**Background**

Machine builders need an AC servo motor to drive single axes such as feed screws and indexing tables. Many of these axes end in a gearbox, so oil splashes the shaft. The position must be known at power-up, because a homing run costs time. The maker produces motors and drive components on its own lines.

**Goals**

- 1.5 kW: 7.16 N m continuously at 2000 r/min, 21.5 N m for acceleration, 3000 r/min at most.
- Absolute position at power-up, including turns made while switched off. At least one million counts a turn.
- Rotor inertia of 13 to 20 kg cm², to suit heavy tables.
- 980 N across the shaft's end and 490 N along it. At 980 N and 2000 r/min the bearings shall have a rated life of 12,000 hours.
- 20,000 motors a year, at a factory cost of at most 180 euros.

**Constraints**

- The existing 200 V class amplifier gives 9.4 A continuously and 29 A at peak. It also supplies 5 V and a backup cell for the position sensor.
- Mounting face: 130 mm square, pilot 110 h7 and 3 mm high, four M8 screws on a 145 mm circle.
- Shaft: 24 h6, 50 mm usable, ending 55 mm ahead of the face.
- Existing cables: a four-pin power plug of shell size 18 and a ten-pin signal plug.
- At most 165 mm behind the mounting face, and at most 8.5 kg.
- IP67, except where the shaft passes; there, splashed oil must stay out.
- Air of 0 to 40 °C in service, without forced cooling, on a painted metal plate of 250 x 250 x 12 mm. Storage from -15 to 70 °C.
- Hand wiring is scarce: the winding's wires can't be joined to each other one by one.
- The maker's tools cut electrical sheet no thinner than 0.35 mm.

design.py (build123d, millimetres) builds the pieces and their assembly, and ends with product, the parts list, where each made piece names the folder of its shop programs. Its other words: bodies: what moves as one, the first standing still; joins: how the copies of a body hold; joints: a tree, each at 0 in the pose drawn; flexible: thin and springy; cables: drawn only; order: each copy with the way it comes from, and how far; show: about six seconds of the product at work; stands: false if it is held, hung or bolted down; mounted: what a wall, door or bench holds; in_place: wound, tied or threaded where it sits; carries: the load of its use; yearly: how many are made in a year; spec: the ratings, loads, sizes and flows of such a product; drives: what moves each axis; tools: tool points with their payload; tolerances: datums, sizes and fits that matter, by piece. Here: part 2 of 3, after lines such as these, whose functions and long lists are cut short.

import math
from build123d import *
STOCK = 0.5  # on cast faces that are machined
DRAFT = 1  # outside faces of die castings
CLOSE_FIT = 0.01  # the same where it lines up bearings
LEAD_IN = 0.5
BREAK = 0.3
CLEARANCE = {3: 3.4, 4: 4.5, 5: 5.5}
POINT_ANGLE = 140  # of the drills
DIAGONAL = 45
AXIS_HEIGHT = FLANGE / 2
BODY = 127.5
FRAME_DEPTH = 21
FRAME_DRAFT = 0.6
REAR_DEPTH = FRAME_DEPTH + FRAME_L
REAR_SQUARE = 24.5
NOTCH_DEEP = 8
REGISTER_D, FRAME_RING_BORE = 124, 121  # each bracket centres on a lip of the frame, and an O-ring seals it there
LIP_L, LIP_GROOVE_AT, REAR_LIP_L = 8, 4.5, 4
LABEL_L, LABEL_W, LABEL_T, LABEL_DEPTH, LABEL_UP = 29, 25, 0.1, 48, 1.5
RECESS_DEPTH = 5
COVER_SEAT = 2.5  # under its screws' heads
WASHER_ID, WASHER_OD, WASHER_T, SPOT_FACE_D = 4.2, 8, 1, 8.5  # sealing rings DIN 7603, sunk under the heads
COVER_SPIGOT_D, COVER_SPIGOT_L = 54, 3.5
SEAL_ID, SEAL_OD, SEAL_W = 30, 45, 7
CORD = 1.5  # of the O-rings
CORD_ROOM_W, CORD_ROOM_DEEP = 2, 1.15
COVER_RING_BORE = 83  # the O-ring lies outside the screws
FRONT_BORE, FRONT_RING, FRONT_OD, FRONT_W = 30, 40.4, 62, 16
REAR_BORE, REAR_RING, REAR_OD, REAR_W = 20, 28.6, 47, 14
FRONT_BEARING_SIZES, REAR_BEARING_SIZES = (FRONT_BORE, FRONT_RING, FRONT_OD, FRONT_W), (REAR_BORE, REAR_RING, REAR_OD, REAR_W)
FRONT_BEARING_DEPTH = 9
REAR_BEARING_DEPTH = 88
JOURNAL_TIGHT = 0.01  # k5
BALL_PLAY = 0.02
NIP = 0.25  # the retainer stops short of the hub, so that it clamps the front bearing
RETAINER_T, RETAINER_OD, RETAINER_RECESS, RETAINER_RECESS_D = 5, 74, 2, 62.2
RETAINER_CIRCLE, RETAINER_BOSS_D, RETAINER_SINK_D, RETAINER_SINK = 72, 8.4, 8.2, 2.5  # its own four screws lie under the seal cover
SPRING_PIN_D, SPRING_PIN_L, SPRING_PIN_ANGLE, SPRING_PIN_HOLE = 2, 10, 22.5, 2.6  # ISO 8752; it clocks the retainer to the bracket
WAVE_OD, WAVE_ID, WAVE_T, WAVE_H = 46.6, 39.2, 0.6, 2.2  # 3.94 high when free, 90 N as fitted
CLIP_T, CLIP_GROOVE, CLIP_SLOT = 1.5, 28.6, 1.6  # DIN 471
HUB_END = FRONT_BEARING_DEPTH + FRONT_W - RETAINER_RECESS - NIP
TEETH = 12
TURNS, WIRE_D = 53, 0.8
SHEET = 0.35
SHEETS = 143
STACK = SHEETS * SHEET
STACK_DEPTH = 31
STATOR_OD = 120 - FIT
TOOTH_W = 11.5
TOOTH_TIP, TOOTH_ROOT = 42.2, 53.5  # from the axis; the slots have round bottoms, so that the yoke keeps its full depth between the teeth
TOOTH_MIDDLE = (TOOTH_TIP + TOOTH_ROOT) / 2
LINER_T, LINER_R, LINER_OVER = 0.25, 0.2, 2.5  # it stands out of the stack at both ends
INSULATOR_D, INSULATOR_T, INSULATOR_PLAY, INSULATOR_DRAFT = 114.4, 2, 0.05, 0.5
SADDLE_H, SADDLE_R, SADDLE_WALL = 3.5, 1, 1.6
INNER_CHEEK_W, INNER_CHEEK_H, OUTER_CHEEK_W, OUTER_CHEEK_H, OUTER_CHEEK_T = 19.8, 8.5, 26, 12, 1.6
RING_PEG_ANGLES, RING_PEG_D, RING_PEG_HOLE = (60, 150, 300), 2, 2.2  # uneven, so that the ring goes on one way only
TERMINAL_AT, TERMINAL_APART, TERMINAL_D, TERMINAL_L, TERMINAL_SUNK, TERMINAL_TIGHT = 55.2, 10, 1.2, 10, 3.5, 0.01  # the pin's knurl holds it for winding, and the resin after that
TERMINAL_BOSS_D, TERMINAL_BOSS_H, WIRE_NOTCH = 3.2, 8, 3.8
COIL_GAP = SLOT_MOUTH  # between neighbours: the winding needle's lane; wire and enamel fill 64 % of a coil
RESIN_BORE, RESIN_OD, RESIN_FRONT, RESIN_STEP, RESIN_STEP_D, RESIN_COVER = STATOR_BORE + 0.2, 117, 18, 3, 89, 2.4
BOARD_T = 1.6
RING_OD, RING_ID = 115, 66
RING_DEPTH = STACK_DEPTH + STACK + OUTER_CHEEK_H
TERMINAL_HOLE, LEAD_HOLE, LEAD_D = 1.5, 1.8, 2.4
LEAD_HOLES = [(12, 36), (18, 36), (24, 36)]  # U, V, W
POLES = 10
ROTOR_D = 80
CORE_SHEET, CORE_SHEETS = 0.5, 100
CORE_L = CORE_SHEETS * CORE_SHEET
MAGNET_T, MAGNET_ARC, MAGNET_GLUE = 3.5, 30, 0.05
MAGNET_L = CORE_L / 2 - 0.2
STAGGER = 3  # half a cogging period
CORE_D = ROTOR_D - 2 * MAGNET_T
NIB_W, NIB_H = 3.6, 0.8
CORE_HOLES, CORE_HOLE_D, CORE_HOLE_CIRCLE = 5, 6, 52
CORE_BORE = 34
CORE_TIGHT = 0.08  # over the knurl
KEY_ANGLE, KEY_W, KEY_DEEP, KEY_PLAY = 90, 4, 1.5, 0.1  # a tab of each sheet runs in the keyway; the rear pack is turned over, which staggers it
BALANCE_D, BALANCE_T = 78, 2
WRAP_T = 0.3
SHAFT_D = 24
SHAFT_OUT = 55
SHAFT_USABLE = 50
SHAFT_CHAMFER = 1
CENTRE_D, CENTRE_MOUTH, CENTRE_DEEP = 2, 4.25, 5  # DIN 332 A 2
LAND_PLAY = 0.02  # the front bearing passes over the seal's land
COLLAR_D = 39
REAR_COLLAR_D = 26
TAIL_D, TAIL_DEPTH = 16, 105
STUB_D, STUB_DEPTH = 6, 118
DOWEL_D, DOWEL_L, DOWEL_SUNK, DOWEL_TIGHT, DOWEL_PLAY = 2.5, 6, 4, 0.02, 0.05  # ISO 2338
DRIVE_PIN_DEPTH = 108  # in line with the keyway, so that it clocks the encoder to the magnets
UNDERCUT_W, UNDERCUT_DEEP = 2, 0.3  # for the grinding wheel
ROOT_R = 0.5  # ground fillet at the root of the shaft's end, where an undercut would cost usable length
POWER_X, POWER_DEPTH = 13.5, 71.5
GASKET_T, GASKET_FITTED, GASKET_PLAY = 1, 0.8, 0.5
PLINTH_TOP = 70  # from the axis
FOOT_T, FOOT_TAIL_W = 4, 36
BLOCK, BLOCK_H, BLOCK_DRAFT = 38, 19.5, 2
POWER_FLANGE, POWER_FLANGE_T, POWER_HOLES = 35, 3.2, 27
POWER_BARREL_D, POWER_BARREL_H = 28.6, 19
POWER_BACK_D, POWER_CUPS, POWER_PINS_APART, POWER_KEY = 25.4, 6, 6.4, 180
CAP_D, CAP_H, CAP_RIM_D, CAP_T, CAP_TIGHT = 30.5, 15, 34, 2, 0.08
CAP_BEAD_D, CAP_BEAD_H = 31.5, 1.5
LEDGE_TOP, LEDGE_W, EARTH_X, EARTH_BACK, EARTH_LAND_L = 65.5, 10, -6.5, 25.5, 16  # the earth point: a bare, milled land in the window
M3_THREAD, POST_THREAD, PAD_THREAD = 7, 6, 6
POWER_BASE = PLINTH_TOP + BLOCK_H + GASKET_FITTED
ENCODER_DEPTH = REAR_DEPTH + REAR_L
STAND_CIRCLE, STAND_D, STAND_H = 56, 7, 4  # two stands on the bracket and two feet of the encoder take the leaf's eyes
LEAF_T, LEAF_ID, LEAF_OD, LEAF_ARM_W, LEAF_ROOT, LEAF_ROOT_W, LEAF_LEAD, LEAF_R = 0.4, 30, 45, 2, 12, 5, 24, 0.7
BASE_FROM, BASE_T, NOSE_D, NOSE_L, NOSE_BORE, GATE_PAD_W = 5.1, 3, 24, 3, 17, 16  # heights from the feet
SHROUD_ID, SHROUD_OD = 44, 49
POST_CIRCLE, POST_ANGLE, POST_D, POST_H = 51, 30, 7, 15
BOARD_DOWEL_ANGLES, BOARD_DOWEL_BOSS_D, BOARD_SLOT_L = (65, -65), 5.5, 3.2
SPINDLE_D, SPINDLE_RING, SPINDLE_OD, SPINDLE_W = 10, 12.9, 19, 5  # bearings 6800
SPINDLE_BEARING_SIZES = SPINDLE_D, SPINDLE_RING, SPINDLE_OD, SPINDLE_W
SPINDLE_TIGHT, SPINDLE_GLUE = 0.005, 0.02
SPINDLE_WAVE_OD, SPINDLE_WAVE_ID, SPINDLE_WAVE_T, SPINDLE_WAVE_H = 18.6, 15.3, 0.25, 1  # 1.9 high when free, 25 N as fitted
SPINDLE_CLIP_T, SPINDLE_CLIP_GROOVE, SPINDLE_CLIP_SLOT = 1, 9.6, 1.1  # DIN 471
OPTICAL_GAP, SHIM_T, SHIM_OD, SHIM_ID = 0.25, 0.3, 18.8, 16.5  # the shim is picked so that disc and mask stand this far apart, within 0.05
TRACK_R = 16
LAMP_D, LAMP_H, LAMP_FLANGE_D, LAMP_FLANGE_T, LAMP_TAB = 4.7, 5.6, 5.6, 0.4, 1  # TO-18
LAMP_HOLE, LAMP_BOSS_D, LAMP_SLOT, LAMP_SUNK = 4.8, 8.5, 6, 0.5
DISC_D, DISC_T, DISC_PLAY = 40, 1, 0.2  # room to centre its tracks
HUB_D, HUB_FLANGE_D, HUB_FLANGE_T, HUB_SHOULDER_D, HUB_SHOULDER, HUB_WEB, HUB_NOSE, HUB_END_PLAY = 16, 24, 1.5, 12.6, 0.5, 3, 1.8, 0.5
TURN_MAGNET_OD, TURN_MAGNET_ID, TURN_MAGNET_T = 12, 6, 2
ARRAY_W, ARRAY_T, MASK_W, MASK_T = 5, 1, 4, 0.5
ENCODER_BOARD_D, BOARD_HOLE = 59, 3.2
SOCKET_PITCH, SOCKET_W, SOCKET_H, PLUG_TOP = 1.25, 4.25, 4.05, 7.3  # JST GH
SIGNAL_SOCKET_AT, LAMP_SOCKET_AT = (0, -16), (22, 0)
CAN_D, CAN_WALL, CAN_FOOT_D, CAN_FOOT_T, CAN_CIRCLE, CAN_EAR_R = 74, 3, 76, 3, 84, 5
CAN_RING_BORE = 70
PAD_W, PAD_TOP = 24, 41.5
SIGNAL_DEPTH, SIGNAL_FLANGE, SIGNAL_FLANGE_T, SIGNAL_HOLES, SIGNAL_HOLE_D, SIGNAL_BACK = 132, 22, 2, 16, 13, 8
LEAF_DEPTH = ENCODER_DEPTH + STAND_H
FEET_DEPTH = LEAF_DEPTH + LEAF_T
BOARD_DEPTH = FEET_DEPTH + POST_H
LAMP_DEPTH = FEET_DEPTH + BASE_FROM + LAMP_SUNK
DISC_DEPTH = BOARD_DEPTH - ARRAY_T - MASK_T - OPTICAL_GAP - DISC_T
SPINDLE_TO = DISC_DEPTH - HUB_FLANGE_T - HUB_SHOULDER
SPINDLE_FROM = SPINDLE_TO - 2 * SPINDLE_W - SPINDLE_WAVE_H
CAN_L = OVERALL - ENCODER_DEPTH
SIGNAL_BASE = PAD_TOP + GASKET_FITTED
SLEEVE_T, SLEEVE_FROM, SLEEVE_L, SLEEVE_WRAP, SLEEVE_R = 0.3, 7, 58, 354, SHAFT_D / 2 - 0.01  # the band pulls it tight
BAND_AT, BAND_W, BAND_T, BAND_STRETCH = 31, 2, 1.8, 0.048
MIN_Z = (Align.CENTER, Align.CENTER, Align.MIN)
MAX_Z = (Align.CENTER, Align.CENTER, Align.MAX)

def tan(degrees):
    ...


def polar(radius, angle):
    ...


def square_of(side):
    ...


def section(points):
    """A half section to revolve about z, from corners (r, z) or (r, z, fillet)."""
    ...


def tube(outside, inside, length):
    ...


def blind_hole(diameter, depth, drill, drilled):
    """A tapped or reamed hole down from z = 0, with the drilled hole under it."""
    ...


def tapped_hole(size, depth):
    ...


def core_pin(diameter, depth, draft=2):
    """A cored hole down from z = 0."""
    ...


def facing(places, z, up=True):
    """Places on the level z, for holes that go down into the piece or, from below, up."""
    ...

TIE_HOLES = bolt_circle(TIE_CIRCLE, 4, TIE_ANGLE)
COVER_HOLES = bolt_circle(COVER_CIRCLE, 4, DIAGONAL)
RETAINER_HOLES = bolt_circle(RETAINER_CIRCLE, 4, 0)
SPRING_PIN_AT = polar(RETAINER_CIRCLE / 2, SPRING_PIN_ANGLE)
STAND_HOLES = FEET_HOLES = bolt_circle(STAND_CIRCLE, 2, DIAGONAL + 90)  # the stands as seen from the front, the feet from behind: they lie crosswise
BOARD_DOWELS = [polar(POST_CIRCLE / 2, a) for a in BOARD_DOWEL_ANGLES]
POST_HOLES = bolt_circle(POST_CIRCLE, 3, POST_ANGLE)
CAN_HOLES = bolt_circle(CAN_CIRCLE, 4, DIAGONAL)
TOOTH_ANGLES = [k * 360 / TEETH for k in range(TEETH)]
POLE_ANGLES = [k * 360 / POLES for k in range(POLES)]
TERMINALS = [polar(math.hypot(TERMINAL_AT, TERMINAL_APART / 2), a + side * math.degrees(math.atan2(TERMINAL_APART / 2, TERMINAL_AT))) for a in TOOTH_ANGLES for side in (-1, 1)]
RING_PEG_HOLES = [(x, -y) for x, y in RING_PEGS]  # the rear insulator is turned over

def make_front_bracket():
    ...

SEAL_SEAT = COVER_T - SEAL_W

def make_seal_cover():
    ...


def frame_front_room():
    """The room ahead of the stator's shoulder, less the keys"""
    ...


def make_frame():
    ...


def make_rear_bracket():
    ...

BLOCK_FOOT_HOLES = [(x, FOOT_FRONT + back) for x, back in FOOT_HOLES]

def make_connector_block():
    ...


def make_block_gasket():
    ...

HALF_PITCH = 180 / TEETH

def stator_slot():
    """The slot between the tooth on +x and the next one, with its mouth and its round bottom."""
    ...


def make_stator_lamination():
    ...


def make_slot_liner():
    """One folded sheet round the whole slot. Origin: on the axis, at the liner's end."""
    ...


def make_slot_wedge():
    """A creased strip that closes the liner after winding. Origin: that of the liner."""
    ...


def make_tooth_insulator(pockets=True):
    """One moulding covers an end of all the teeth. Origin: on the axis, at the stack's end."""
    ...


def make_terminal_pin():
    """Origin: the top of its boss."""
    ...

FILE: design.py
def make_coil(hollow=True):
    """Origin: the middle of the tooth. The turns are one body, with each end wrapped twice round its pin"""
    inner_w, inner_l = TOOTH_W + 2 * (LINER_T + INSULATOR_PLAY), STACK + 2 * SADDLE_H
    inner_end, build = TOOTH_TIP + 2 * LINER_T + INSULATOR_PLAY, TOOTH_ROOT * tan(HALF_PITCH) - (COIL_GAP + inner_w) / 2
    wraps = [(TERMINAL_AT - TOOTH_MIDDLE, side * TERMINAL_APART / 2, -STACK / 2 - TERMINAL_BOSS_H - WIRE_D) for side in (-1, 1)]
    with BuildPart() as coil:
        with BuildSketch(Plane.ZY.offset(TOOTH_MIDDLE - TOOTH_ROOT)):
            RectangleRounded(inner_l + 2 * build, inner_w + 2 * build, SADDLE_R + build)
        extrude(amount=TOOTH_ROOT - inner_end, taper=HALF_PITCH)
        with Locations((-TOOTH_MIDDLE, 0)):  # it follows the slot's bottom
            Cylinder(TOOTH_ROOT - LINER_T - INSULATOR_PLAY, 2 * inner_l, rotation=(0, 0, 180), mode=Mode.INTERSECT)
        with Locations(*wraps):
            Cylinder(TERMINAL_D / 2 + WIRE_D, 2 * WIRE_D)
            Cylinder(WIRE_D / 2, 2 * OUTER_CHEEK_T, rotation=(0, 90, 0), align=MAX_Z)
            if hollow:
                Cylinder(TERMINAL_D / 2 + 0.01, 2 * WIRE_D, mode=Mode.SUBTRACT)
        if hollow:
            with BuildSketch(Plane.YZ):
                RectangleRounded(inner_w, inner_l, SADDLE_R)
            extrude(amount=TOOTH_W, both=True, mode=Mode.SUBTRACT)
    return coil.part


def make_connection_ring():
    with BuildPart() as ring:
        with BuildSketch():
            Circle(RING_OD / 2)
            Circle(RING_ID / 2, mode=Mode.SUBTRACT)
            for places, diameter in ((TERMINALS, TERMINAL_HOLE), (LEAD_HOLES, LEAD_HOLE), (RING_PEG_HOLES, RING_PEG_HOLE)):
                with Locations(*places):
                    Circle(diameter / 2, mode=Mode.SUBTRACT)
        extrude(amount=BOARD_T)
    return ring.part


STACK_ENDS = [Pos(0, 0, -STACK_DEPTH), Pos(0, 0, -STACK_DEPTH - STACK) * Rot(180, 0, 0)]
RESIN_BACK = RING_DEPTH + BOARD_T + RESIN_COVER


def make_stator_potting():
    """Resin that fills the slots, beds the coil ends in the frame and covers the connection ring. Origin: in the plane of the mounting face."""
    bore, outside, ring, step = RESIN_BORE / 2, RESIN_OD / 2, RING_ID / 2 - 1.5, RESIN_STEP_D / 2
    with BuildPart() as potting:
        revolve(section([
            (bore, -RESIN_FRONT - RESIN_STEP), (step, -RESIN_FRONT - RESIN_STEP), (step + RESIN_STEP, -RESIN_FRONT), (outside, -RESIN_FRONT), (outside, -RESIN_BACK, 1),
            (ring, -RESIN_BACK), (ring, 2 - RING_DEPTH), (bore, 4 - RING_DEPTH),
        ]), Axis.Z)
        with BuildPart(mode=Mode.SUBTRACT):  # the frame's wall and keys
            with Locations((0, 0, -STACK_DEPTH)):
                Cylinder(REGISTER_D, STACK_DEPTH, align=MIN_Z)
            add(Pos(0, 0, -FRAME_DEPTH) * frame_front_room(), mode=Mode.SUBTRACT)
        with BuildSketch(Plane.XY.offset(-STACK_DEPTH)):  # the stack
            Circle(STATOR_OD / 2)
            with PolarLocations(0, TEETH):
                add(stator_slot(), mode=Mode.SUBTRACT)
        extrude(amount=-STACK, mode=Mode.SUBTRACT)
        with Locations(*STACK_ENDS):
            add(make_tooth_insulator(pockets=False), mode=Mode.SUBTRACT)
        for piece in (make_slot_liner(), make_slot_wedge()):
            with PolarLocations(0, TEETH):
                add(Pos(0, 0, -STACK_DEPTH - STACK - LINER_OVER) * piece, mode=Mode.SUBTRACT)
        add([Rot(0, 0, angle) * Pos(TOOTH_MIDDLE, 0, -STACK_DEPTH - STACK / 2) * make_coil(hollow=False) for angle in TOOTH_ANGLES], mode=Mode.SUBTRACT)
        with Locations(*facing(TERMINALS, -STACK_DEPTH - STACK - TERMINAL_BOSS_H, up=False)):
            add(make_terminal_pin(), mode=Mode.SUBTRACT)
        with Locations((0, 0, -RING_DEPTH - BOARD_T)):
            add(tube(RING_OD, RING_ID, BOARD_T), mode=Mode.SUBTRACT)
        with Locations(*facing(LEAD_HOLES, -RING_DEPTH - BOARD_T)):  # round the three leads
            Cylinder(LEAD_D / 2 + 0.5, RESIN_COVER, align=MAX_Z, mode=Mode.SUBTRACT)
    return potting.solids().sort_by(SortBy.VOLUME)[-1]  # the films between coil, liner and cheek are left out


# ---------------------------------------------------------------- rotor

SHOULDER = SHAFT_OUT - SHAFT_USABLE
CLIP_FROM = CLIP_SLOT - FRONT_BEARING_DEPTH
COLLAR_FROM = -FRONT_BEARING_DEPTH - FRONT_W
COLLAR_TO = BALANCE_T - STACK_DEPTH
SEAT_TO = -STACK_DEPTH - CORE_L - BALANCE_T - 1
JOURNAL_TO = -REAR_BEARING_DEPTH - REAR_W
# The steps from the shaft's end back, as (diameter, front z, rear z)
SHAFT_STEPS = {
    "end": (SHAFT_D, SHAFT_OUT, SHOULDER),
    "land": (SEAL_ID - LAND_PLAY, SHOULDER, -FRONT_BEARING_DEPTH),
    "front journal": (FRONT_BORE + JOURNAL_TIGHT, -FRONT_BEARING_DEPTH, COLLAR_FROM),
    "collar": (COLLAR_D, COLLAR_FROM, COLLAR_TO),
    "core seat": (CORE_BORE + CORE_TIGHT, COLLAR_TO, SEAT_TO),
    "rear collar": (REAR_COLLAR_D, SEAT_TO, -REAR_BEARING_DEPTH),
    "rear journal": (REAR_BORE + JOURNAL_TIGHT, -REAR_BEARING_DEPTH, JOURNAL_TO),
    "tail": (TAIL_D, JOURNAL_TO, -TAIL_DEPTH),
    "stub": (STUB_D - CLOSE_FIT, -TAIL_DEPTH, -STUB_DEPTH),
}
SHAFT_CHAMFERS = {"end": SHAFT_CHAMFER, "land": SHAFT_CHAMFER, "core seat": SHAFT_CHAMFER, "rear collar": BREAK, "rear journal": LEAD_IN, "tail": LEAD_IN, "stub": BREAK}
# Grooves as (root diameter, front z, width): the circlip's, and an undercut at each ground shoulder behind the shaft's end
SHAFT_GROOVES = [
    (CLIP_GROOVE, CLIP_FROM, CLIP_SLOT),
    (FRONT_BORE - 2 * UNDERCUT_DEEP, COLLAR_FROM + UNDERCUT_W, UNDERCUT_W),
    (REAR_BORE - 2 * UNDERCUT_DEEP, -REAR_BEARING_DEPTH, UNDERCUT_W),
    (STUB_D - 2 * UNDERCUT_DEEP, -TAIL_DEPTH, UNDERCUT_W / 2),
]
HUB_THREAD = 5.5
KEY_FROM = -STACK_DEPTH - 0.2  # the centre of the keyway's round end
KEY_FLOOR = CORE_BORE / 2 - KEY_DEEP


def shaft_outline():
    """Corners (r, z) from the shaft's end to its stub; each step is chamfered toward its own end of the shaft, and the root of the usable end has a fillet."""
    corners = []
    for name, (diameter, front, rear) in SHAFT_STEPS.items():
        r, c = diameter / 2, SHAFT_CHAMFERS.get(name, 0)
        corners += [(r - c, front), (r, front - c), (r, rear)] if rear >= COLLAR_TO else [(r, front), (r, rear + c), (r - c, rear)]
    return [(*p, ROOT_R) if p == (SHAFT_D / 2, SHOULDER) else p for k, p in enumerate(corners) if p != corners[k - 1]]


def make_shaft():
    """Origin: in the plane of the mounting face."""
    with BuildPart() as shaft:
        cone = (CENTRE_MOUTH - CENTRE_D) / 2 / tan(30)
        bottom = SHAFT_OUT - CENTRE_DEEP
        centre_hole = [(0, bottom), (CENTRE_D / 2, bottom + CENTRE_D / 2 / tan(POINT_ANGLE / 2)), (CENTRE_D / 2, SHAFT_OUT - cone), (CENTRE_MOUTH / 2, SHAFT_OUT)]
        revolve(section(centre_hole + shaft_outline() + [(0, -STUB_DEPTH)]), Axis.Z)
        for root, front, width in SHAFT_GROOVES:
            revolve(section([(root / 2, front), (COLLAR_D, front), (COLLAR_D, front - width), (root / 2, front - width)]), Axis.Z, mode=Mode.SUBTRACT)
        with Locations(*facing([(0, 0)], -STUB_DEPTH, up=False)):
            add(tapped_hole(3, HUB_THREAD), mode=Mode.SUBTRACT)
            Cone(0, CENTRE_MOUTH / 2, CENTRE_MOUTH / 2 / tan(30), align=MAX_Z, mode=Mode.SUBTRACT)
        with BuildSketch(Plane.XZ.offset(-KEY_FLOOR)):
            SlotCenterPoint((0, (KEY_FROM + SEAT_TO) / 2), (0, KEY_FROM), KEY_W)
        extrude(amount=-2 * KEY_DEEP, mode=Mode.SUBTRACT)
        with Locations((0, 0, -DRIVE_PIN_DEPTH)):
            Cylinder((DOWEL_D - DOWEL_TIGHT) / 2, TAIL_D, rotation=(90, 0, 0), mode=Mode.SUBTRACT)
    return shaft.part


def rotor_outline():
    """The core, with a nib between each two magnets."""
    with BuildSketch() as outline:
        Circle(CORE_D / 2)
        with PolarLocations(CORE_D / 2, POLES, 180 / POLES):
            RectangleRounded(2 * NIB_H, NIB_W, 0.3)
    return outline.sketch


def rotor_bore():
    """With its tab half the stagger off a pole's middle."""
    with BuildSketch() as bore:
        Circle(CORE_BORE / 2)
        with PolarLocations(KEY_FLOOR + 2 * KEY_PLAY, 1, STAGGER / 2):
            RectangleRounded(2 * KEY_DEEP, KEY_W - KEY_PLAY, 0.3, align=(Align.MIN, Align.CENTER), mode=Mode.SUBTRACT)
    return bore.sketch


def make_rotor_lamination():
    with BuildPart() as lamination:
        with BuildSketch():
            add(rotor_outline())
            add(rotor_bore(), mode=Mode.SUBTRACT)
            with PolarLocations(CORE_HOLE_CIRCLE / 2, CORE_HOLES):
                Circle(CORE_HOLE_D / 2, mode=Mode.SUBTRACT)
        extrude(amount=CORE_SHEET)
    return lamination.part


def make_balance_ring():
    with BuildPart() as ring:
        with BuildSketch():
            Circle(BALANCE_D / 2)
            Circle(CORE_BORE / 2, mode=Mode.SUBTRACT)
        extrude(amount=BALANCE_T)
    return ring.part


def make_magnet():
    inner, half = CORE_D / 2 + MAGNET_GLUE, MAGNET_L / 2
    with BuildPart() as magnet:
        revolve(Rot(0, 0, -MAGNET_ARC / 2) * section([(inner, -half), (ROTOR_D / 2, -half), (ROTOR_D / 2, half), (inner, half)]), Axis.Z, MAGNET_ARC)
    return magnet.part


def make_magnet_wrap():
    return tube(ROTOR_D + 2 * WRAP_T, ROTOR_D, CORE_L)


def retainer_outline():
    with BuildSketch() as outline:
        Circle(RETAINER_OD / 2)
        with Locations(*RETAINER_HOLES, SPRING_PIN_AT):
            Circle(RETAINER_BOSS_D / 2)
        fillet(outline.vertices(), 2.5)
    return outline.sketch


def make_bearing_retainer():
    with BuildPart() as retainer:
        extrude(retainer_outline(), amount=RETAINER_T)
        Hole(COVER_SPIGOT_D / 2)
        with Locations((0, 0, RETAINER_T)):
            Cylinder(RETAINER_RECESS_D / 2, RETAINER_RECESS, align=MAX_Z, mode=Mode.SUBTRACT)
        with Locations(*RETAINER_HOLES):
            Hole(4 / 2)
        with Locations(SPRING_PIN_AT):
            Hole(SPRING_PIN_D / 2)
    return retainer.part


# ---------------------------------------------------------------- encoder (z points back)

SPINDLE_SEAT_D = SPINDLE_OD + SPINDLE_GLUE
SPINDLE_FLOOR, SPINDLE_MOUTH = SPINDLE_FROM - SHIM_T - FEET_DEPTH, SPINDLE_TO - BREAK - FEET_DEPTH
GATE_PAD = POST_CIRCLE / 2 + 1.5  # from the axis


def encoder_housing_casting():
    """A base on two feet, with a bearing boss, a shroud round the disc, posts for the board and a boss for the lamp. Origin: at the feet. Parted at the base's front."""
    nose, back, shroud = NOSE_D / 2, BASE_FROM + BASE_T, POST_H - STOCK
    with BuildPart() as casting:
        revolve(section([
            (0, -NOSE_L), (nose, -NOSE_L), (nose + 0.3, BASE_FROM, 0.5), (SHROUD_OD / 2 + 0.4, BASE_FROM), (SHROUD_OD / 2, shroud), (SHROUD_ID / 2, shroud),
            (SHROUD_ID / 2 - 0.3, back, 0.8), (nose + 0.1, back, 0.5), (nose, SPINDLE_MOUTH), (0, SPINDLE_MOUTH),
        ]), Axis.Z)
        with BuildSketch(Plane.XY.offset(BASE_FROM)):
            with Locations((0, GATE_PAD)):
                RectangleRounded(GATE_PAD_W, GATE_PAD - SHROUD_ID / 2, 1, align=(Align.CENTER, Align.MAX))
        extrude(amount=BASE_T, taper=2)
        for places, diameter, top in (
            (POST_HOLES, POST_D, POST_H + STOCK), (BOARD_DOWELS, BOARD_DOWEL_BOSS_D, POST_H + STOCK), (FEET_HOLES, STAND_D, back), ([(TRACK_R, 0)], LAMP_BOSS_D, SPINDLE_MOUTH),
        ):
            with Locations(*facing(places, BASE_FROM)):
                Cone(diameter / 2 + 0.3, diameter / 2, top - BASE_FROM, align=MIN_Z)
        with Locations(*facing(FEET_HOLES, -STOCK, up=False)):
            Cone(STAND_D / 2 + 0.3, STAND_D / 2, BASE_FROM + STOCK, align=MAX_Z)
        seat, lip, floor = SPINDLE_OD / 2 - STOCK, NOSE_BORE / 2 - STOCK, SPINDLE_FLOOR + STOCK
        revolve(section([(0, SPINDLE_MOUTH), (seat, SPINDLE_MOUTH), (seat - 0.4, floor), (lip, floor), (lip - 0.2, -NOSE_L), (0, -NOSE_L)]), Axis.Z, mode=Mode.SUBTRACT)
        with Locations((TRACK_R, 0, SPINDLE_MOUTH)):
            add(core_pin(LAMP_HOLE - 0.8, SPINDLE_MOUTH - BASE_FROM), mode=Mode.SUBTRACT)
    return casting.part


def make_encoder_housing():
    seat = SPINDLE_SEAT_D / 2
    with BuildPart() as housing:
        add(encoder_housing_casting())
        split(bisect_by=Plane.XY.offset(POST_H), keep=Keep.BOTTOM)
        with Locations(*FEET_HOLES):
            Cylinder(STAND_D, NOSE_L, align=MAX_Z, mode=Mode.SUBTRACT)
            Hole(3 / 2)
        revolve(section([
            (0, SPINDLE_MOUTH), (seat + BREAK, SPINDLE_MOUTH), (seat, SPINDLE_MOUTH - BREAK), (seat, SPINDLE_FLOOR), (NOSE_BORE / 2, SPINDLE_FLOOR), (NOSE_BORE / 2, -NOSE_L), (0, -NOSE_L),
        ]), Axis.Z, mode=Mode.SUBTRACT)
        with BuildSketch(Plane.XY.offset(BASE_FROM)):  # the seat of the lamp's flange and tab
            SlotCenterPoint((TRACK_R + LAMP_TAB, 0), (TRACK_R, 0), LAMP_SLOT)
        extrude(amount=LAMP_SUNK, both=True, mode=Mode.SUBTRACT)
        with Locations((TRACK_R, 0)):
            Hole(LAMP_HOLE / 2)
        with Locations(*facing(POST_HOLES, POST_H)):
            add(tapped_hole(3, POST_THREAD), mode=Mode.SUBTRACT)
        with Locations(*facing(BOARD_DOWELS, POST_H)):
            add(blind_hole(DOWEL_D - DOWEL_TIGHT, DOWEL_SUNK, DOWEL_D - 0.2, DOWEL_SUNK + 1), mode=Mode.SUBTRACT)
    return housing.part


def leaf_outline():
    """A ring with four tangent arms: two lead to the encoder's feet and two to the bracket, so that it yields in all ways but round the axis."""
    x, y = polar(STAND_CIRCLE / 2, 90 - LEAF_LEAD)
    with BuildSketch(mode=Mode.PRIVATE) as arm:
        with Locations((-LEAF_ROOT, y)):
            Rectangle(LEAF_ROOT + x, LEAF_ARM_W, align=(Align.MIN, Align.CENTER))
        with Locations((-LEAF_ROOT, y + LEAF_ARM_W / 2)):
            Rectangle(LEAF_ROOT_W, y / 2 + LEAF_ARM_W, align=Align.MAX)
        with Locations((x, y)):
            Circle(STAND_D / 2)
    with BuildSketch() as leaf:
        Circle(LEAF_OD / 2)
        with PolarLocations(0, 4, DIAGONAL + LEAF_LEAD):
            add(arm.sketch)
        fillet([v for v in leaf.vertices() if len([e for e in leaf.edges() if e.distance_to(v) < 1e-6]) == 2], LEAF_R)
        Circle(LEAF_ID / 2, mode=Mode.SUBTRACT)
        with PolarLocations(STAND_CIRCLE / 2, 4, DIAGONAL):
            Circle(CLEARANCE[3] / 2, mode=Mode.SUBTRACT)
    return leaf.sketch


def make_encoder_leaf():
    with BuildPart() as leaf:
        extrude(leaf_outline(), amount=LEAF_T)
    return leaf.part


# The hub's origin is its front end, which is drawn against the shaft's shoulder
HUB_SEAT = DISC_DEPTH - TAIL_DEPTH
HUB_L = HUB_SEAT + HUB_NOSE
HUB_BORE_L = STUB_DEPTH - TAIL_DEPTH + HUB_END_PLAY
HUB_JOURNAL_R, HUB_JOURNAL_L = (SPINDLE_D + SPINDLE_TIGHT) / 2, SPINDLE_TO - TAIL_DEPTH
HUB_SLOT_W, HUB_SLOT_TO = DOWEL_D + DOWEL_PLAY, DRIVE_PIN_DEPTH - TAIL_DEPTH + BREAK
HUB_FRONT = [
    (HUB_JOURNAL_R - BREAK, 0), (HUB_JOURNAL_R, BREAK), (HUB_JOURNAL_R, HUB_JOURNAL_L), (HUB_SHOULDER_D / 2, HUB_JOURNAL_L), (HUB_SHOULDER_D / 2, HUB_SEAT - HUB_FLANGE_T),
    (HUB_FLANGE_D / 2, HUB_SEAT - HUB_FLANGE_T), (HUB_FLANGE_D / 2, HUB_SEAT),
]
HUB_BACK = [(HUB_D / 2 - BREAK, HUB_L), (HUB_D / 2, HUB_L - BREAK), (HUB_D / 2, HUB_SEAT), HUB_FRONT[-1]]
HUB_BORE = [(STUB_D / 2 + BREAK, 0), (STUB_D / 2, BREAK), (STUB_D / 2, HUB_BORE_L), (CLEARANCE[3] / 2, HUB_BORE_L)]

HUB_POCKET = [
    (TURN_MAGNET_OD / 2 + MAGNET_GLUE, HUB_L), (TURN_MAGNET_OD / 2 + MAGNET_GLUE, HUB_L - TURN_MAGNET_T), (3.25, HUB_L - TURN_MAGNET_T),
    (3.25, HUB_BORE_L + HUB_WEB), (CLEARANCE[3] / 2, HUB_BORE_L + HUB_WEB),
]
# As (root diameter, rear z, width): the circlip's groove, and an undercut at the bearing's shoulder
HUB_GROOVES = [(SPINDLE_CLIP_GROOVE, SPINDLE_FROM - TAIL_DEPTH, SPINDLE_CLIP_SLOT), (SPINDLE_CLIP_GROOVE, HUB_JOURNAL_L, SPINDLE_CLIP_SLOT)]


def make_encoder_hub():
    with BuildPart() as hub:
        revolve(section(HUB_FRONT + HUB_BACK[::-1] + HUB_POCKET + HUB_BORE[::-1]), Axis.Z)
        for root, rear, width in HUB_GROOVES:
            revolve(section([(root / 2, rear), (SPINDLE_D, rear), (SPINDLE_D, rear - width), (root / 2, rear - width)]), Axis.Z, mode=Mode.SUBTRACT)
        with BuildSketch(Plane.XZ):  # for the drive pin
            SlotCenterPoint((0, 0), (0, HUB_SLOT_TO), HUB_SLOT_W)
        extrude(amount=-SPINDLE_D, mode=Mode.SUBTRACT)
    return hub.part


def make_code_disc():
    return tube(DISC_D, HUB_D + DISC_PLAY, DISC_T)


def make_gap_shim():
    return tube(SHIM_OD, SHIM_ID, SHIM_T)


def make_turn_magnet():
    return tube(TURN_MAGNET_OD, TURN_MAGNET_ID, TURN_MAGNET_T)


def make_lamp():
    """Origin: the face of its flange that seats."""
    with BuildPart() as lamp:
        Cylinder(LAMP_D / 2, LAMP_H, align=MIN_Z)
        fillet(lamp.edges().sort_by(Axis.Z)[-1], 1.5)
        with BuildSketch():
            Circle(LAMP_FLANGE_D / 2)
            Rectangle(LAMP_FLANGE_D / 2 + LAMP_TAB, LAMP_TAB, align=(Align.MIN, Align.CENTER))
        extrude(amount=-LAMP_FLANGE_T)
    return lamp.part


def tile(width, thickness):
    with BuildPart() as piece:
        Box(width, width, thickness, align=MAX_Z)
    return piece.part


def make_photodiode_array():
    return tile(ARRAY_W, ARRAY_T)


def make_mask():
    return tile(MASK_W, MASK_T)


def make_encoder_board():
    with BuildPart() as board:
        Cylinder(ENCODER_BOARD_D / 2, BOARD_T, align=MIN_Z)
        with Locations(*POST_HOLES):
            Hole(BOARD_HOLE / 2)
        with BuildSketch():  # a hole and a slot for the dowels
            with Locations(BOARD_DOWELS[0]):
                Circle((DOWEL_D + DOWEL_PLAY) / 2)
            with Locations(BOARD_DOWELS[1]):
                SlotOverall(BOARD_SLOT_L, DOWEL_D + DOWEL_PLAY, rotation=90)
        extrude(amount=BOARD_T, mode=Mode.SUBTRACT)
    return board.part


def plug_outline(ways):
    """The plug's nose, with the rib that keys it."""
    with BuildSketch() as nose:
        Rectangle((ways + 1) * SOCKET_PITCH, SOCKET_W - 1.6)
        with Locations((0, SOCKET_W / 2 - 0.8)):
            Rectangle(SOCKET_PITCH, 0.8)
    return nose.sketch


def make_socket(ways):
    with BuildPart() as socket:
        Box((ways - 1) * SOCKET_PITCH + 4.5, SOCKET_W, SOCKET_H, align=MIN_Z)
        extrude(Plane.XY.offset(1) * plug_outline(ways), amount=SOCKET_H, mode=Mode.SUBTRACT)
    return socket.part


def make_plug(ways):
    """Origin: that of its socket."""
    with BuildPart() as plug:
        extrude(Plane.XY.offset(1) * plug_outline(ways), amount=SOCKET_H - 1)
        with Locations((0, 0, SOCKET_H)):
            Box((ways + 1) * SOCKET_PITCH + 1, SOCKET_W, PLUG_TOP - SOCKET_H, align=MIN_Z)
    return plug.part


SIGNAL_Z = SIGNAL_DEPTH - ENCODER_DEPTH
PAD_CAST = PAD_TOP + STOCK + CAN_L * tan(DRAFT)


def can_foot_outline():
    with BuildSketch() as foot:
        Circle(CAN_FOOT_D / 2)
        for angle in (DIAGONAL, -DIAGONAL):
            SlotCenterToCenter(CAN_CIRCLE, 2 * CAN_EAR_R, rotation=angle)
        fillet([v for v in foot.vertices() if math.hypot(v.X, v.Y) < CAN_FOOT_D / 2 + 0.01], 3)
    return foot.sketch


def can_room():
    inside = CAN_D / 2 - CAN_WALL
    with BuildPart() as room:
        revolve(section([(0, -STOCK), (inside, -STOCK), (inside - 1, CAN_L - CAN_WALL, 1.5), (0, CAN_L - CAN_WALL)]), Axis.Z)
    return room.part


def pad_slide():
    """The pin that cores the receptacle's hole."""
    return Location((0, PAD_CAST + 1, SIGNAL_Z), (-90, 0, 0)) * core_pin(SIGNAL_HOLE_D - STOCK, PAD_CAST + 1 - CAN_D / 2 + 2 * CAN_WALL)


def encoder_cover_casting():
    """Parted at its mouth."""
    with BuildPart() as casting:
        extrude(Plane.XY.offset(-STOCK) * can_foot_outline(), amount=CAN_FOOT_T + STOCK, taper=2 * DRAFT)
        revolve(section([(0, 0), (CAN_D / 2, 0), (CAN_D / 2 - CAN_L * tan(DRAFT), CAN_L, 3), (0, CAN_L)]), Axis.Z)
        with BuildSketch(Plane.XY.offset(-STOCK)):
            with Locations((0, PAD_CAST)):
                RectangleRounded(PAD_W, PAD_CAST, 1.5, align=(Align.CENTER, Align.MAX))
        extrude(amount=CAN_L + STOCK, taper=DRAFT)
        fillet([e for e in casting.edges(Select.NEW) if e.bounding_box().size.Z > CAN_L / 2], 0.8)
        add(can_room(), mode=Mode.SUBTRACT)
        add(pad_slide(), mode=Mode.SUBTRACT)
    return casting.part


def make_encoder_cover():
    pad = Plane(origin=(0, PAD_TOP, SIGNAL_Z), x_dir=(1, 0, 0), z_dir=(0, 1, 0))
    with BuildPart() as cover:
        add(encoder_cover_casting())
        split(bisect_by=Plane.XY, keep=Keep.TOP)
        split(bisect_by=pad, keep=Keep.BOTTOM)
        with Locations(*CAN_HOLES):
            Hole(CLEARANCE[3] / 2)
        with Locations(pad):
            Hole(SIGNAL_HOLE_D / 2, PAD_TOP / 2)
            with Locations(*square_of(SIGNAL_HOLES)):
                add(tapped_hole(3, PAD_THREAD), mode=Mode.SUBTRACT)
    return cover.part


# ---------------------------------------------------------------- label and guards

def label_outline():
    with BuildSketch() as label:
        RectangleRounded(LABEL_L, LABEL_W, 1)
    return label.sketch


def make_label():
    with BuildPart() as label:
        extrude(label_outline(), amount=LABEL_T)
    return label.part


def make_shaft_sleeve():
    """A strip of film rolled round the shaft; its edges stop just short of each other, without a lap"""
    with BuildPart() as sleeve:
        revolve(section([(SLEEVE_R, 0), (SLEEVE_R + SLEEVE_T, 0), (SLEEVE_R + SLEEVE_T, SLEEVE_L), (SLEEVE_R, SLEEVE_L)]), Axis.Z, SLEEVE_WRAP)
    return sleeve.part


def make_rubber_band():
    inner = (SLEEVE_R + SLEEVE_T) * (1 - BAND_STRETCH)
    with BuildPart() as band:
        revolve(section([(inner, 0), (inner + BAND_T, 0, BREAK), (inner + BAND_T, BAND_W, BREAK), (inner, BAND_W)]), Axis.Z)
    return band.part


def make_dust_cap():
    """Origin: where it rests on the receptacle's mouth."""
    inner, skirt = (POWER_BARREL_D - CAP_TIGHT) / 2, CAP_T - CAP_H
    with BuildPart() as cap:
        revolve(section([
            (0, 0), (inner, 0), (inner, skirt), (CAP_D / 2, skirt, 0.4), (CAP_D / 2, -CAP_BEAD_H - 0.5), (CAP_BEAD_D / 2, -CAP_BEAD_H), (CAP_BEAD_D / 2, 0, 0.4),
            (CAP_RIM_D / 2, 0, 0.7), (CAP_RIM_D / 2, CAP_T, 0.8), (0, CAP_T),
        ]), Axis.Z)
    return cap.part


# ---------------------------------------------------------------- bought parts

def make_screw(size, length):
    """ISO 4762."""
    head, key, tip = {3: 5.5, 4: 7, 5: 8.5}[size] / 2, {3: 2.5, 4: 3, 5: 4}[size], 0.12 * size
    with BuildPart() as screw:
        revolve(section([(0, -length), (size / 2 - tip, -length), (size / 2, tip - length), (size / 2, 0), (head, 0), (head, 0.9 * size), (head - 0.1 * size, size), (0, size)]), Axis.Z)
        with BuildSketch(Plane.XY.offset(size)):
            RegularPolygon(key / 2, 6, major_radius=False)
        extrude(amount=-0.55 * size, mode=Mode.SUBTRACT)
    return screw.part


def ball_row(bore, outside, width, play=0):
    with BuildPart() as row:
        with Locations((0, 0, width / 2)):
            Torus((bore + outside) / 4, 0.147 * (outside - bore) + play)
    return row.part


def make_inner_ring(bore, ring, outside, width):
    edge = 1 if width > 10 else 0.3
    with BuildPart() as inner:
        revolve(section([(bore / 2, 0, edge), (ring / 2, 0), (ring / 2, width), (bore / 2, width, edge)]), Axis.Z)
        add(ball_row(bore, outside, width, BALL_PLAY), mode=Mode.SUBTRACT)
    return inner.part


def make_outer_ring(bore, ring, outside, width):
    """With balls, cage and the two sunk shields as one body"""
    edge, sink = (1, 0.6) if width > 10 else (0.3, 0.3)
    lip, land = ring / 2 + 0.1, outside / 2 - 0.13 * (outside - ring) - edge
    with BuildPart() as outer:
        revolve(section([(lip, sink), (land, sink), (land, 0), (outside / 2, 0, edge), (outside / 2, width, edge), (land, width), (land, width - sink), (lip, width - sink)]), Axis.Z)
        add(ball_row(bore, outside, width))
    return outer.part


def make_oil_seal():
    """The air side lies on z = 0; the open side with the garter spring faces the oil."""
    r, h, w = SEAL_ID / 2, (SEAL_OD - SEAL_ID) / 2, SEAL_W
    case = [(0.93, 0), (1, 0.1), (1, 0.9), (0.93, 1), (0.68, 1), (0.64, 0.95), (0.64, 0.28)]
    lip = [(0.3, 0.28), (0.25, 0.42), (0.3, 0.56), (0.3, 0.76), (0.36, 0.8), (0.36, 0.88), (0.3, 0.95), (0.23, 0.95), (0, 0.72), (0.205, 0.28), (0.22, 0)]
    with BuildPart() as seal:
        revolve(section([(r + a * h, b * w) for a, b in case] + [(r + a * w, b * w) for a, b in lip]), Axis.Z)
        with Locations((0, 0, 0.66 * w)):
            Torus(r + 0.34 * w, 0.07 * w)
    return seal.part


def make_o_ring(bore):
    with BuildPart() as ring:
        Torus((bore + CORD) / 2, CORD / 2)
    return ring.part


def make_wave_washer(outside, inside, thick, high):
    wave = (high - thick) / 2
    rims = [Edge.make_spline([(*polar(d / 2, a), wave + polar(wave, 3 * a)[0]) for a in range(0, 360, 10)], periodic=True) for d in (inside, outside)]
    with BuildPart() as washer:
        extrude(Face.make_surface_from_curves(*rims), amount=thick, dir=(0, 0, 1))
    return washer.part


def make_circlip(groove, thick):
    """DIN 471."""
    back, lug, lug_w, gap, eye = {CLIP_GROOVE: (3.5, 5, 4, 4.2, 2), SPINDLE_CLIP_GROOVE: (1.8, 3.3, 3, 2.4, 1.5)}[groove]
    inner, across = groove / 2, (gap + lug_w) / 2
    with BuildPart() as clip:
        with BuildSketch() as flat:
            with Locations((0, 0.2 * back)):
                Circle(inner + 0.8 * back)
            with Locations((-across, -0.6 * inner), (across, -0.6 * inner)):
                Rectangle(lug_w, inner + lug, align=(Align.CENTER, Align.MAX))
            Circle(inner + lug, mode=Mode.INTERSECT)
            Circle(inner, mode=Mode.SUBTRACT)
            Rectangle(gap, inner + 2 * lug, align=(Align.CENTER, Align.MAX), mode=Mode.SUBTRACT)
            fillet(flat.vertices(), 0.15 * back)
            down = math.sqrt((inner + lug - eye) ** 2 - across**2)
            with Locations((-across, -down), (across, -down)):
                Circle(eye / 2, mode=Mode.SUBTRACT)
        extrude(amount=thick)
    return clip.part


def flange_outline(side, apart, bore=0):
    with BuildSketch() as flange:
        RectangleRounded(side, side, (side - apart) / 2)
        with Locations(*square_of(apart)):
            Circle(BOARD_HOLE / 2, mode=Mode.SUBTRACT)
        if bore:
            Circle(bore / 2, mode=Mode.SUBTRACT)
    return flange.sketch


def make_flange_gasket(side, apart, bore):
    with BuildPart() as gasket:
        extrude(flange_outline(side, apart, bore), amount=GASKET_T)
    return gasket.part


def make_receptacle(side, thick, apart, barrel, high, back, cups, pins, pin_d):
    """A box-mounting receptacle: flange on z = 0, keyed barrel with its pins above, insert and solder cups below."""
    with BuildPart() as receptacle:
        extrude(flange_outline(side, apart), amount=thick)
        Cylinder(barrel / 2, thick + high, align=MIN_Z)
        chamfer(receptacle.edges().sort_by(Axis.Z)[-1], LEAD_IN)
        with BuildSketch(Plane.XY.offset(thick + high)):
            Circle(0.43 * barrel)
            with Locations((0, -0.43 * barrel)):
                Rectangle(0.1 * barrel, 0.1 * barrel, mode=Mode.SUBTRACT)  # the key
        extrude(amount=-0.75 * high, mode=Mode.SUBTRACT)
        Cylinder(back / 2, cups / 2, align=MAX_Z)
        with Locations(*facing(pins, -cups)):
            Cylinder(pin_d / 2, cups + thick + 0.85 * high, align=MIN_Z)
    return receptacle.part


SIGNAL_PINS = [(x * 2.2, 2.2 * y) for y, row in ((1, (-1, 0, 1)), (0, (-1.5, -0.5, 0.5, 1.5)), (-1, (-1, 0, 1))) for x in row]


def make_power_receptacle():
    return make_receptacle(POWER_FLANGE, POWER_FLANGE_T, POWER_HOLES, POWER_BARREL_D, POWER_BARREL_H, POWER_BACK_D, POWER_CUPS, square_of(POWER_PINS_APART), 2.4)


def make_signal_receptacle():
    return make_receptacle(SIGNAL_FLANGE, SIGNAL_FLANGE_T, SIGNAL_HOLES, 15, 11, SIGNAL_HOLE_D - 1, SIGNAL_BACK, SIGNAL_PINS, 1)


LUG_D, LUG_HOLE, LUG_T, LUG_BARREL, LUG_CRIMP, LUG_L = 8, 4.3, 0.8, 3.9, 5, 12  # DIN 46234 4-2.5
LOCK_OD, LOCK_T = {3: 5.6, 4: 7.6, 5: 8.8}, {3: 1, 4: 0.9, 5: 1.6}  # spring lock washers, pressed flat


def make_earth_lug():
    with BuildPart() as lug:
        with BuildSketch():
            Circle(LUG_D / 2)
            Rectangle(LUG_L - LUG_CRIMP + 1, LUG_BARREL, align=(Align.MIN, Align.CENTER))
            Circle(LUG_HOLE / 2, mode=Mode.SUBTRACT)
        extrude(amount=LUG_T)
        with BuildSketch(Plane.YZ.offset(LUG_L)):
            with Locations((0, LUG_BARREL / 2)):
                Circle(LUG_BARREL / 2)
                Circle(LUG_BARREL / 2 - LUG_T, mode=Mode.SUBTRACT)
        extrude(amount=-LUG_CRIMP)
    return lug.part


def make_lock_washer(size):
    inner, outer, thick = (size + 0.1) / 2, LOCK_OD[size] / 2, LOCK_T[size]
    with BuildPart() as washer:
        revolve(section([(inner, 0), (outer, 0), (outer, thick), (inner, thick)]), Axis.Z, 354)
    return washer.part


def make_button_screw(length):
    """ISO 7380 M4."""
    with BuildPart() as screw:
        revolve(section([(0, -length), (1.5, -length), (2, 0.5 - length), (2, 0), (3.8, 0), (3.8, 0.35), (3.45, 0.9), (1.55, 2.2), (0, 2.2)]), Axis.Z)
        with BuildSketch(Plane.XY.offset(2.2)):
            RegularPolygon(1.25, 6, major_radius=False)
        extrude(amount=-1.5, mode=Mode.SUBTRACT)
    return screw.part


def make_sealing_ring():
    return tube(WASHER_OD, WASHER_ID, WASHER_T)


def make_dowel():
    """ISO 2338."""
    with BuildPart() as dowel:
        Cylinder(DOWEL_D / 2, DOWEL_L, align=MIN_Z)
        chamfer(dowel.edges().filter_by(GeomType.CIRCLE), 0.2)
    return dowel.part


def make_spring_pin():
    """ISO 8752, as pressed in."""
    with BuildPart() as pin:
        Cylinder(SPRING_PIN_D / 2, SPRING_PIN_L, align=MIN_Z)
        chamfer(pin.edges().filter_by(GeomType.CIRCLE), 0.2)
        Hole(SPRING_PIN_D / 2 - 0.4)
        Box(0.24, SPRING_PIN_D, SPRING_PIN_L, align=(Align.CENTER, Align.MAX, Align.MIN), mode=Mode.SUBTRACT)
    return pin.part


# ---------------------------------------------------------------- places

def ahead(depth, x=0, y=0, turn=0):
    """On the axis at this depth, z toward the shaft's end."""
    return Location((x, depth, AXIS_HEIGHT + y), (90, 0, 0)) * Rot(0, 0, turn)


def astern(depth, x=0, y=0, turn=0):
    """The same with z toward the encoder; x runs to the right as seen from behind."""
    return ahead(depth) * Rot(0, 180, 0) * Pos(x, y) * Rot(0, 0, turn)


def upright(x, y, depth):
    return Location((x, depth, AXIS_HEIGHT + y))


def spot(x, y, depth):
    return [x, depth, AXIS_HEIGHT + y]


SQUEEZE = (GASKET_T - GASKET_FITTED) / 2
BOARD_TOP = BOARD_DEPTH + BOARD_T
ON_TOOTH = Pos(TOOTH_MIDDLE, 0)
RETAINER_BACK = HUB_END + NIP + RETAINER_T
PACK_TURNS = (KEY_ANGLE - STAGGER / 2, KEY_ANGLE + STAGGER / 2)
SPINDLE_DEPTHS = (SPINDLE_FROM, SPINDLE_TO - SPINDLE_W)
EARTH_PLACE = upright(POWER_X + EARTH_X, LEDGE_TOP, REAR_DEPTH + EARTH_BACK)
LABEL_X = BODY / 2 - (REAR_DEPTH + STOCK - LABEL_DEPTH) * tan(FRAME_DRAFT)

if __name__ == "__main__":
    stator_lamination, rotor_lamination, insulator, coil, magnet = make_stator_lamination(), make_rotor_lamination(), make_tooth_insulator(), make_coil(), make_magnet()
    balance_ring, liner, wedge, terminal_pin = make_balance_ring(), make_slot_liner(), make_slot_wedge(), make_terminal_pin()
    m5_short, m5_long, m4 = make_screw(5, 25), make_screw(5, 35), make_screw(4, 10)
    m3, m3_medium, m3_short = make_screw(3, 10), make_screw(3, 8), make_screw(3, 6)
    assembly = Compound(children=[
        ahead(0) * make_front_bracket(),  # Front bracket-1
        ahead(RECESS_DEPTH) * make_seal_cover(),  # Seal cover-1
        ahead(FRAME_DEPTH) * make_frame(),  # Frame-1
        ahead(REAR_DEPTH) * make_rear_bracket(),  # Rear bracket-1
        *[ahead(NOTCH_DEEP, x, y) * make_lock_washer(5) for x, y in TIE_HOLES],  # Frame lock washer
        *[ahead(NOTCH_DEEP - LOCK_T[5], x, y) * m5_short for x, y in TIE_HOLES],  # Front frame screw
        *[astern(REAR_DEPTH + REAR_SQUARE, -x, y) * m5_long for x, y in TIE_HOLES],  # Rear frame screw
        *[ahead(RECESS_DEPTH - COVER_SEAT, x, y) * m4 for x, y in COVER_HOLES],  # Cover screw
        *[astern(RECESS_DEPTH - COVER_SEAT, x, y) * make_sealing_ring() for x, y in COVER_HOLES],  # Sealing ring
        ahead(RECESS_DEPTH - SEAL_SEAT) * make_oil_seal(),  # Oil seal-1
        ahead(RECESS_DEPTH + CORD_ROOM_DEEP / 2) * make_o_ring(COVER_RING_BORE),  # Cover O-ring-1
        *[ahead(depth) * make_o_ring(FRAME_RING_BORE) for depth in (FRAME_DEPTH - LIP_GROOVE_AT, REAR_DEPTH + REAR_LIP_L + CORD_ROOM_DEEP / 2)],  # Frame O-ring
        astern(FRONT_BEARING_DEPTH) * make_inner_ring(*FRONT_BEARING_SIZES),  # Front bearing inner ring-1
        astern(FRONT_BEARING_DEPTH) * make_outer_ring(*FRONT_BEARING_SIZES),  # Front bearing outer ring-1
        astern(REAR_BEARING_DEPTH) * make_inner_ring(*REAR_BEARING_SIZES),  # Rear bearing inner ring-1
        astern(REAR_BEARING_DEPTH) * make_outer_ring(*REAR_BEARING_SIZES),  # Rear bearing outer ring-1
        astern(REAR_BEARING_DEPTH + REAR_W / 2) * make_o_ring(REAR_OD),  # Rear bearing O-ring-1
        ahead(RETAINER_BACK) * make_bearing_retainer(),  # Bearing retainer-1
        ahead(RETAINER_BACK, *SPRING_PIN_AT) * make_spring_pin(),  # Retainer pin-1
        *[ahead(RECESS_DEPTH + RETAINER_SINK, x, y) * make_button_screw(20) for x, y in RETAINER_HOLES],  # Retainer screw
        ahead(FRONT_BEARING_DEPTH) * make_circlip(CLIP_GROOVE, CLIP_T),  # Circlip-1
        astern(REAR_BEARING_DEPTH + REAR_W) * make_wave_washer(WAVE_OD, WAVE_ID, WAVE_T, WAVE_H),  # Wave washer-1
        *[ahead(STACK_DEPTH + (k + 1) * SHEET) * stator_lamination for k in range(SHEETS)],  # Stator lamination
        *[ahead(0) * end * insulator for end in STACK_ENDS],  # Tooth insulator
        *[ahead(STACK_DEPTH + STACK + LINER_OVER, turn=a) * liner for a in TOOTH_ANGLES],  # Slot liner
        *[ahead(STACK_DEPTH + STACK + LINER_OVER, turn=a) * wedge for a in TOOTH_ANGLES],  # Slot wedge
        *[astern(STACK_DEPTH + STACK + TERMINAL_BOSS_H, -x, y) * terminal_pin for x, y in TERMINALS],  # Terminal pin
        *[ahead(STACK_DEPTH + STACK / 2, turn=a) * ON_TOOTH * coil for a in TOOTH_ANGLES],  # Stator coil
        ahead(RING_DEPTH + BOARD_T) * make_connection_ring(),  # Connection ring-1
        ahead(0) * make_stator_potting(),  # Stator potting-1
        ahead(0) * make_shaft(),  # Shaft-1
        ahead(DRIVE_PIN_DEPTH, 0, STUB_D / 2 - DOWEL_SUNK) * Rot(-90, 0, 0) * make_dowel(),  # Drive pin-1
        *[ahead(STACK_DEPTH + (k + 1 - row) * CORE_SHEET, turn=PACK_TURNS[row]) * Rot(180 * row, 0, 0) * rotor_lamination for k in range(CORE_SHEETS) for row in [2 * k // CORE_SHEETS]],  # Rotor lamination
        *[ahead(depth) * balance_ring for depth in (STACK_DEPTH, STACK_DEPTH + CORE_L + BALANCE_T)],  # Balance ring
        *[ahead(STACK_DEPTH + (row + 0.5) * CORE_L / 2, turn=a + PACK_TURNS[row]) * magnet for row in (0, 1) for a in POLE_ANGLES],  # Rotor magnet
        astern(STACK_DEPTH) * make_magnet_wrap(),  # Magnet wrap-1
        upright(POWER_X, PLINTH_TOP - SQUEEZE, POWER_DEPTH) * make_block_gasket(),  # Block gasket-1
        upright(POWER_X, PLINTH_TOP, POWER_DEPTH) * make_connector_block(),  # Connector block-1
        *[upright(POWER_X + x, PLINTH_TOP + FOOT_T, POWER_DEPTH + y) * m3 for x, y in BLOCK_FOOT_HOLES],  # Block screw
        upright(POWER_X, PLINTH_TOP + BLOCK_H - SQUEEZE, POWER_DEPTH) * make_flange_gasket(POWER_FLANGE, POWER_HOLES, POWER_BARREL_D),  # Power gasket-1
        upright(POWER_X, POWER_BASE, POWER_DEPTH) * Rot(0, 0, POWER_KEY + 90) * make_power_receptacle(),  # Power receptacle-1
        *[upright(POWER_X + x, POWER_BASE + POWER_FLANGE_T, POWER_DEPTH + y) * make_lock_washer(3) for x, y in square_of(POWER_HOLES)],  # Receptacle lock washer
        *[upright(POWER_X + x, POWER_BASE + POWER_FLANGE_T + LOCK_T[3], POWER_DEPTH + y) * m3 for x, y in square_of(POWER_HOLES)],  # Receptacle screw
        upright(POWER_X, POWER_BASE + POWER_FLANGE_T + POWER_BARREL_H, POWER_DEPTH) * make_dust_cap(),  # Dust cap-1
        EARTH_PLACE * Rot(0, 0, -90) * make_earth_lug(),  # Earth lug-1
        EARTH_PLACE * Pos(0, 0, LUG_T) * make_lock_washer(4),  # Earth lock washer-1
        EARTH_PLACE * Pos(0, 0, LUG_T + LOCK_T[4]) * make_button_screw(8),  # Earth screw-1
        astern(LEAF_DEPTH) * make_encoder_leaf(),  # Encoder leaf spring-1
        *[astern(FEET_DEPTH, -x, y) * m3_short for x, y in STAND_HOLES],  # Leaf screw
        astern(FEET_DEPTH) * make_encoder_housing(),  # Encoder housing-1
        *[ahead(LEAF_DEPTH, -x, y) * m3_short for x, y in FEET_HOLES],  # Encoder housing screw
        astern(LAMP_DEPTH, TRACK_R) * make_lamp(),  # Encoder LED-1
        *[astern(BOARD_DEPTH - DOWEL_SUNK, x, y) * make_dowel() for x, y in BOARD_DOWELS],  # Board dowel
        astern(SPINDLE_FROM - SHIM_T) * make_gap_shim(),  # Gap shim-1
        *[astern(depth) * make_inner_ring(*SPINDLE_BEARING_SIZES) for depth in SPINDLE_DEPTHS],  # Encoder bearing inner ring
        *[astern(depth) * make_outer_ring(*SPINDLE_BEARING_SIZES) for depth in SPINDLE_DEPTHS],  # Encoder bearing outer ring
        astern(SPINDLE_FROM + SPINDLE_W) * make_wave_washer(SPINDLE_WAVE_OD, SPINDLE_WAVE_ID, SPINDLE_WAVE_T, SPINDLE_WAVE_H),  # Encoder wave washer-1
        ahead(SPINDLE_FROM) * make_circlip(SPINDLE_CLIP_GROOVE, SPINDLE_CLIP_T),  # Encoder circlip-1
        astern(TAIL_DEPTH) * make_encoder_hub(),  # Encoder hub-1
        astern(DISC_DEPTH) * make_code_disc(),  # Code disc-1
        astern(TAIL_DEPTH + HUB_L - TURN_MAGNET_T) * make_turn_magnet(),  # Turn magnet-1
        astern(TAIL_DEPTH + HUB_BORE_L + HUB_WEB) * m3_medium,  # Hub screw, thread lock-1
        astern(BOARD_DEPTH) * make_encoder_board(),  # Encoder board-1
        astern(BOARD_DEPTH, TRACK_R) * make_photodiode_array(),  # Photodiode array-1
        astern(BOARD_DEPTH - ARRAY_T, TRACK_R) * make_mask(),  # Encoder mask-1
        *[astern(BOARD_TOP, x, y) * m3_short for x, y in POST_HOLES],  # Board screw
        astern(BOARD_TOP, *SIGNAL_SOCKET_AT) * make_socket(6),  # Signal socket-1
        astern(BOARD_TOP, *SIGNAL_SOCKET_AT) * make_plug(6),  # Signal plug-1
        astern(BOARD_TOP, *LAMP_SOCKET_AT, turn=90) * make_socket(2),  # LED socket-1
        astern(BOARD_TOP, *LAMP_SOCKET_AT, turn=90) * make_plug(2),  # LED plug-1
        astern(ENCODER_DEPTH - CORD_ROOM_DEEP / 2) * make_o_ring(CAN_RING_BORE),  # Encoder O-ring-1
        astern(ENCODER_DEPTH) * make_encoder_cover(),  # Encoder cover-1
        *[astern(ENCODER_DEPTH + CAN_FOOT_T, x, y) * m3_medium for x, y in CAN_HOLES],  # Encoder cover screw
        upright(0, PAD_TOP - SQUEEZE, SIGNAL_DEPTH) * make_flange_gasket(SIGNAL_FLANGE, SIGNAL_HOLES, SIGNAL_HOLE_D),  # Signal gasket-1
        upright(0, SIGNAL_BASE, SIGNAL_DEPTH) * make_signal_receptacle(),  # Signal receptacle-1
        *[upright(x, SIGNAL_BASE + SIGNAL_FLANGE_T, SIGNAL_DEPTH + y) * m3_medium for x, y in square_of(SIGNAL_HOLES)],  # Signal receptacle screw
        upright(-LABEL_X, LABEL_UP, LABEL_DEPTH) * Rot(0, 0, FRAME_DRAFT) * Rot(90, -90, 0) * make_label(),  # Label-1
        ahead(-SLEEVE_FROM, turn=100) * make_shaft_sleeve(),  # Shaft sleeve-1
        ahead(-BAND_AT) * make_rubber_band(),  # Rubber band-1
    ])


def copies(name, count, first=1):
    return [f"{name}-{k}" for k in range(first, first + count)]


def made(folder, material, finish):
    return {"folder": folder, "material": material, "finish": finish}


def bought(name, material, finish, grams):
    return {"bought": name, "material": material, "finish": finish, "grams": grams}


def cap_screw(size):
    return {"bought": f"ISO4762 {size}", "finish": "zinc steel"}


def o_ring(bore):
    return {"bought": f"ORING {bore}x{CORD}", "material": "rubber FKM", "finish": "black rubber"}


def put(names, way, travel):
    return {"put": [names] if isinstance(names, str) else names, "from": way, "travel": travel}


def held(diameter, z, size, position=None):
    """A round face on the axis that is held to a close band."""
    return {"at": [diameter / 2, 0, z], "size": size, "ra": 0.8} | ({"position": position} if position else {})


def level(radius, z, band, angle=0):
    """A face across the axis whose place is held within plus or minus this band."""
    return {"at": [*polar(radius, angle), z], "place": band}


def lead(d, finish, *points):
    """A wire through (x, y, depth, direction in the same order), all on the housing."""
    return {"d": d, "finish": finish, "through": [["housing", spot(*p[:3]), [p[3][0], p[3][2], p[3][1]]] for p in points]}


def to_cup(pin):
    """The contacts run A, B, C, D clockwise from the key, as seen on the pins."""
    x, back = polar(POWER_PINS_APART / math.sqrt(2), POWER_KEY - DIAGONAL - 90 * "ABCD".index(pin))
    return POWER_X + x, POWER_BASE - POWER_CUPS, POWER_DEPTH + back, (0, 1, 0)


def phase_lead(finish, hole, lane, pin):
    """Out of the resin, in a glass sleeve, up behind the stator, forward in the window and through the block's floor. Its spare length for soldering lies in the well and is left out"""
    (x, y), back, bend = hole, RING_DEPTH + BOARD_T, 3 * LEAD_D
    return lead(
        LEAD_D, finish, (x, y, back, (0, 0, 1)), (x, y + bend, back + bend, (0, 1, 0)), (POWER_X + lane, RESIN_OD / 2 - 2.5, RESIN_BACK + 2.2, (0, 1, -0.25)),
        (POWER_X + lane, LEDGE_TOP - 1.5, RESIN_BACK - 7, (0, 0.15, -1)), (POWER_X + lane, PLINTH_TOP + 2, POWER_DEPTH + 7.5, (0, 1, -0.7)), to_cup(pin),
    )
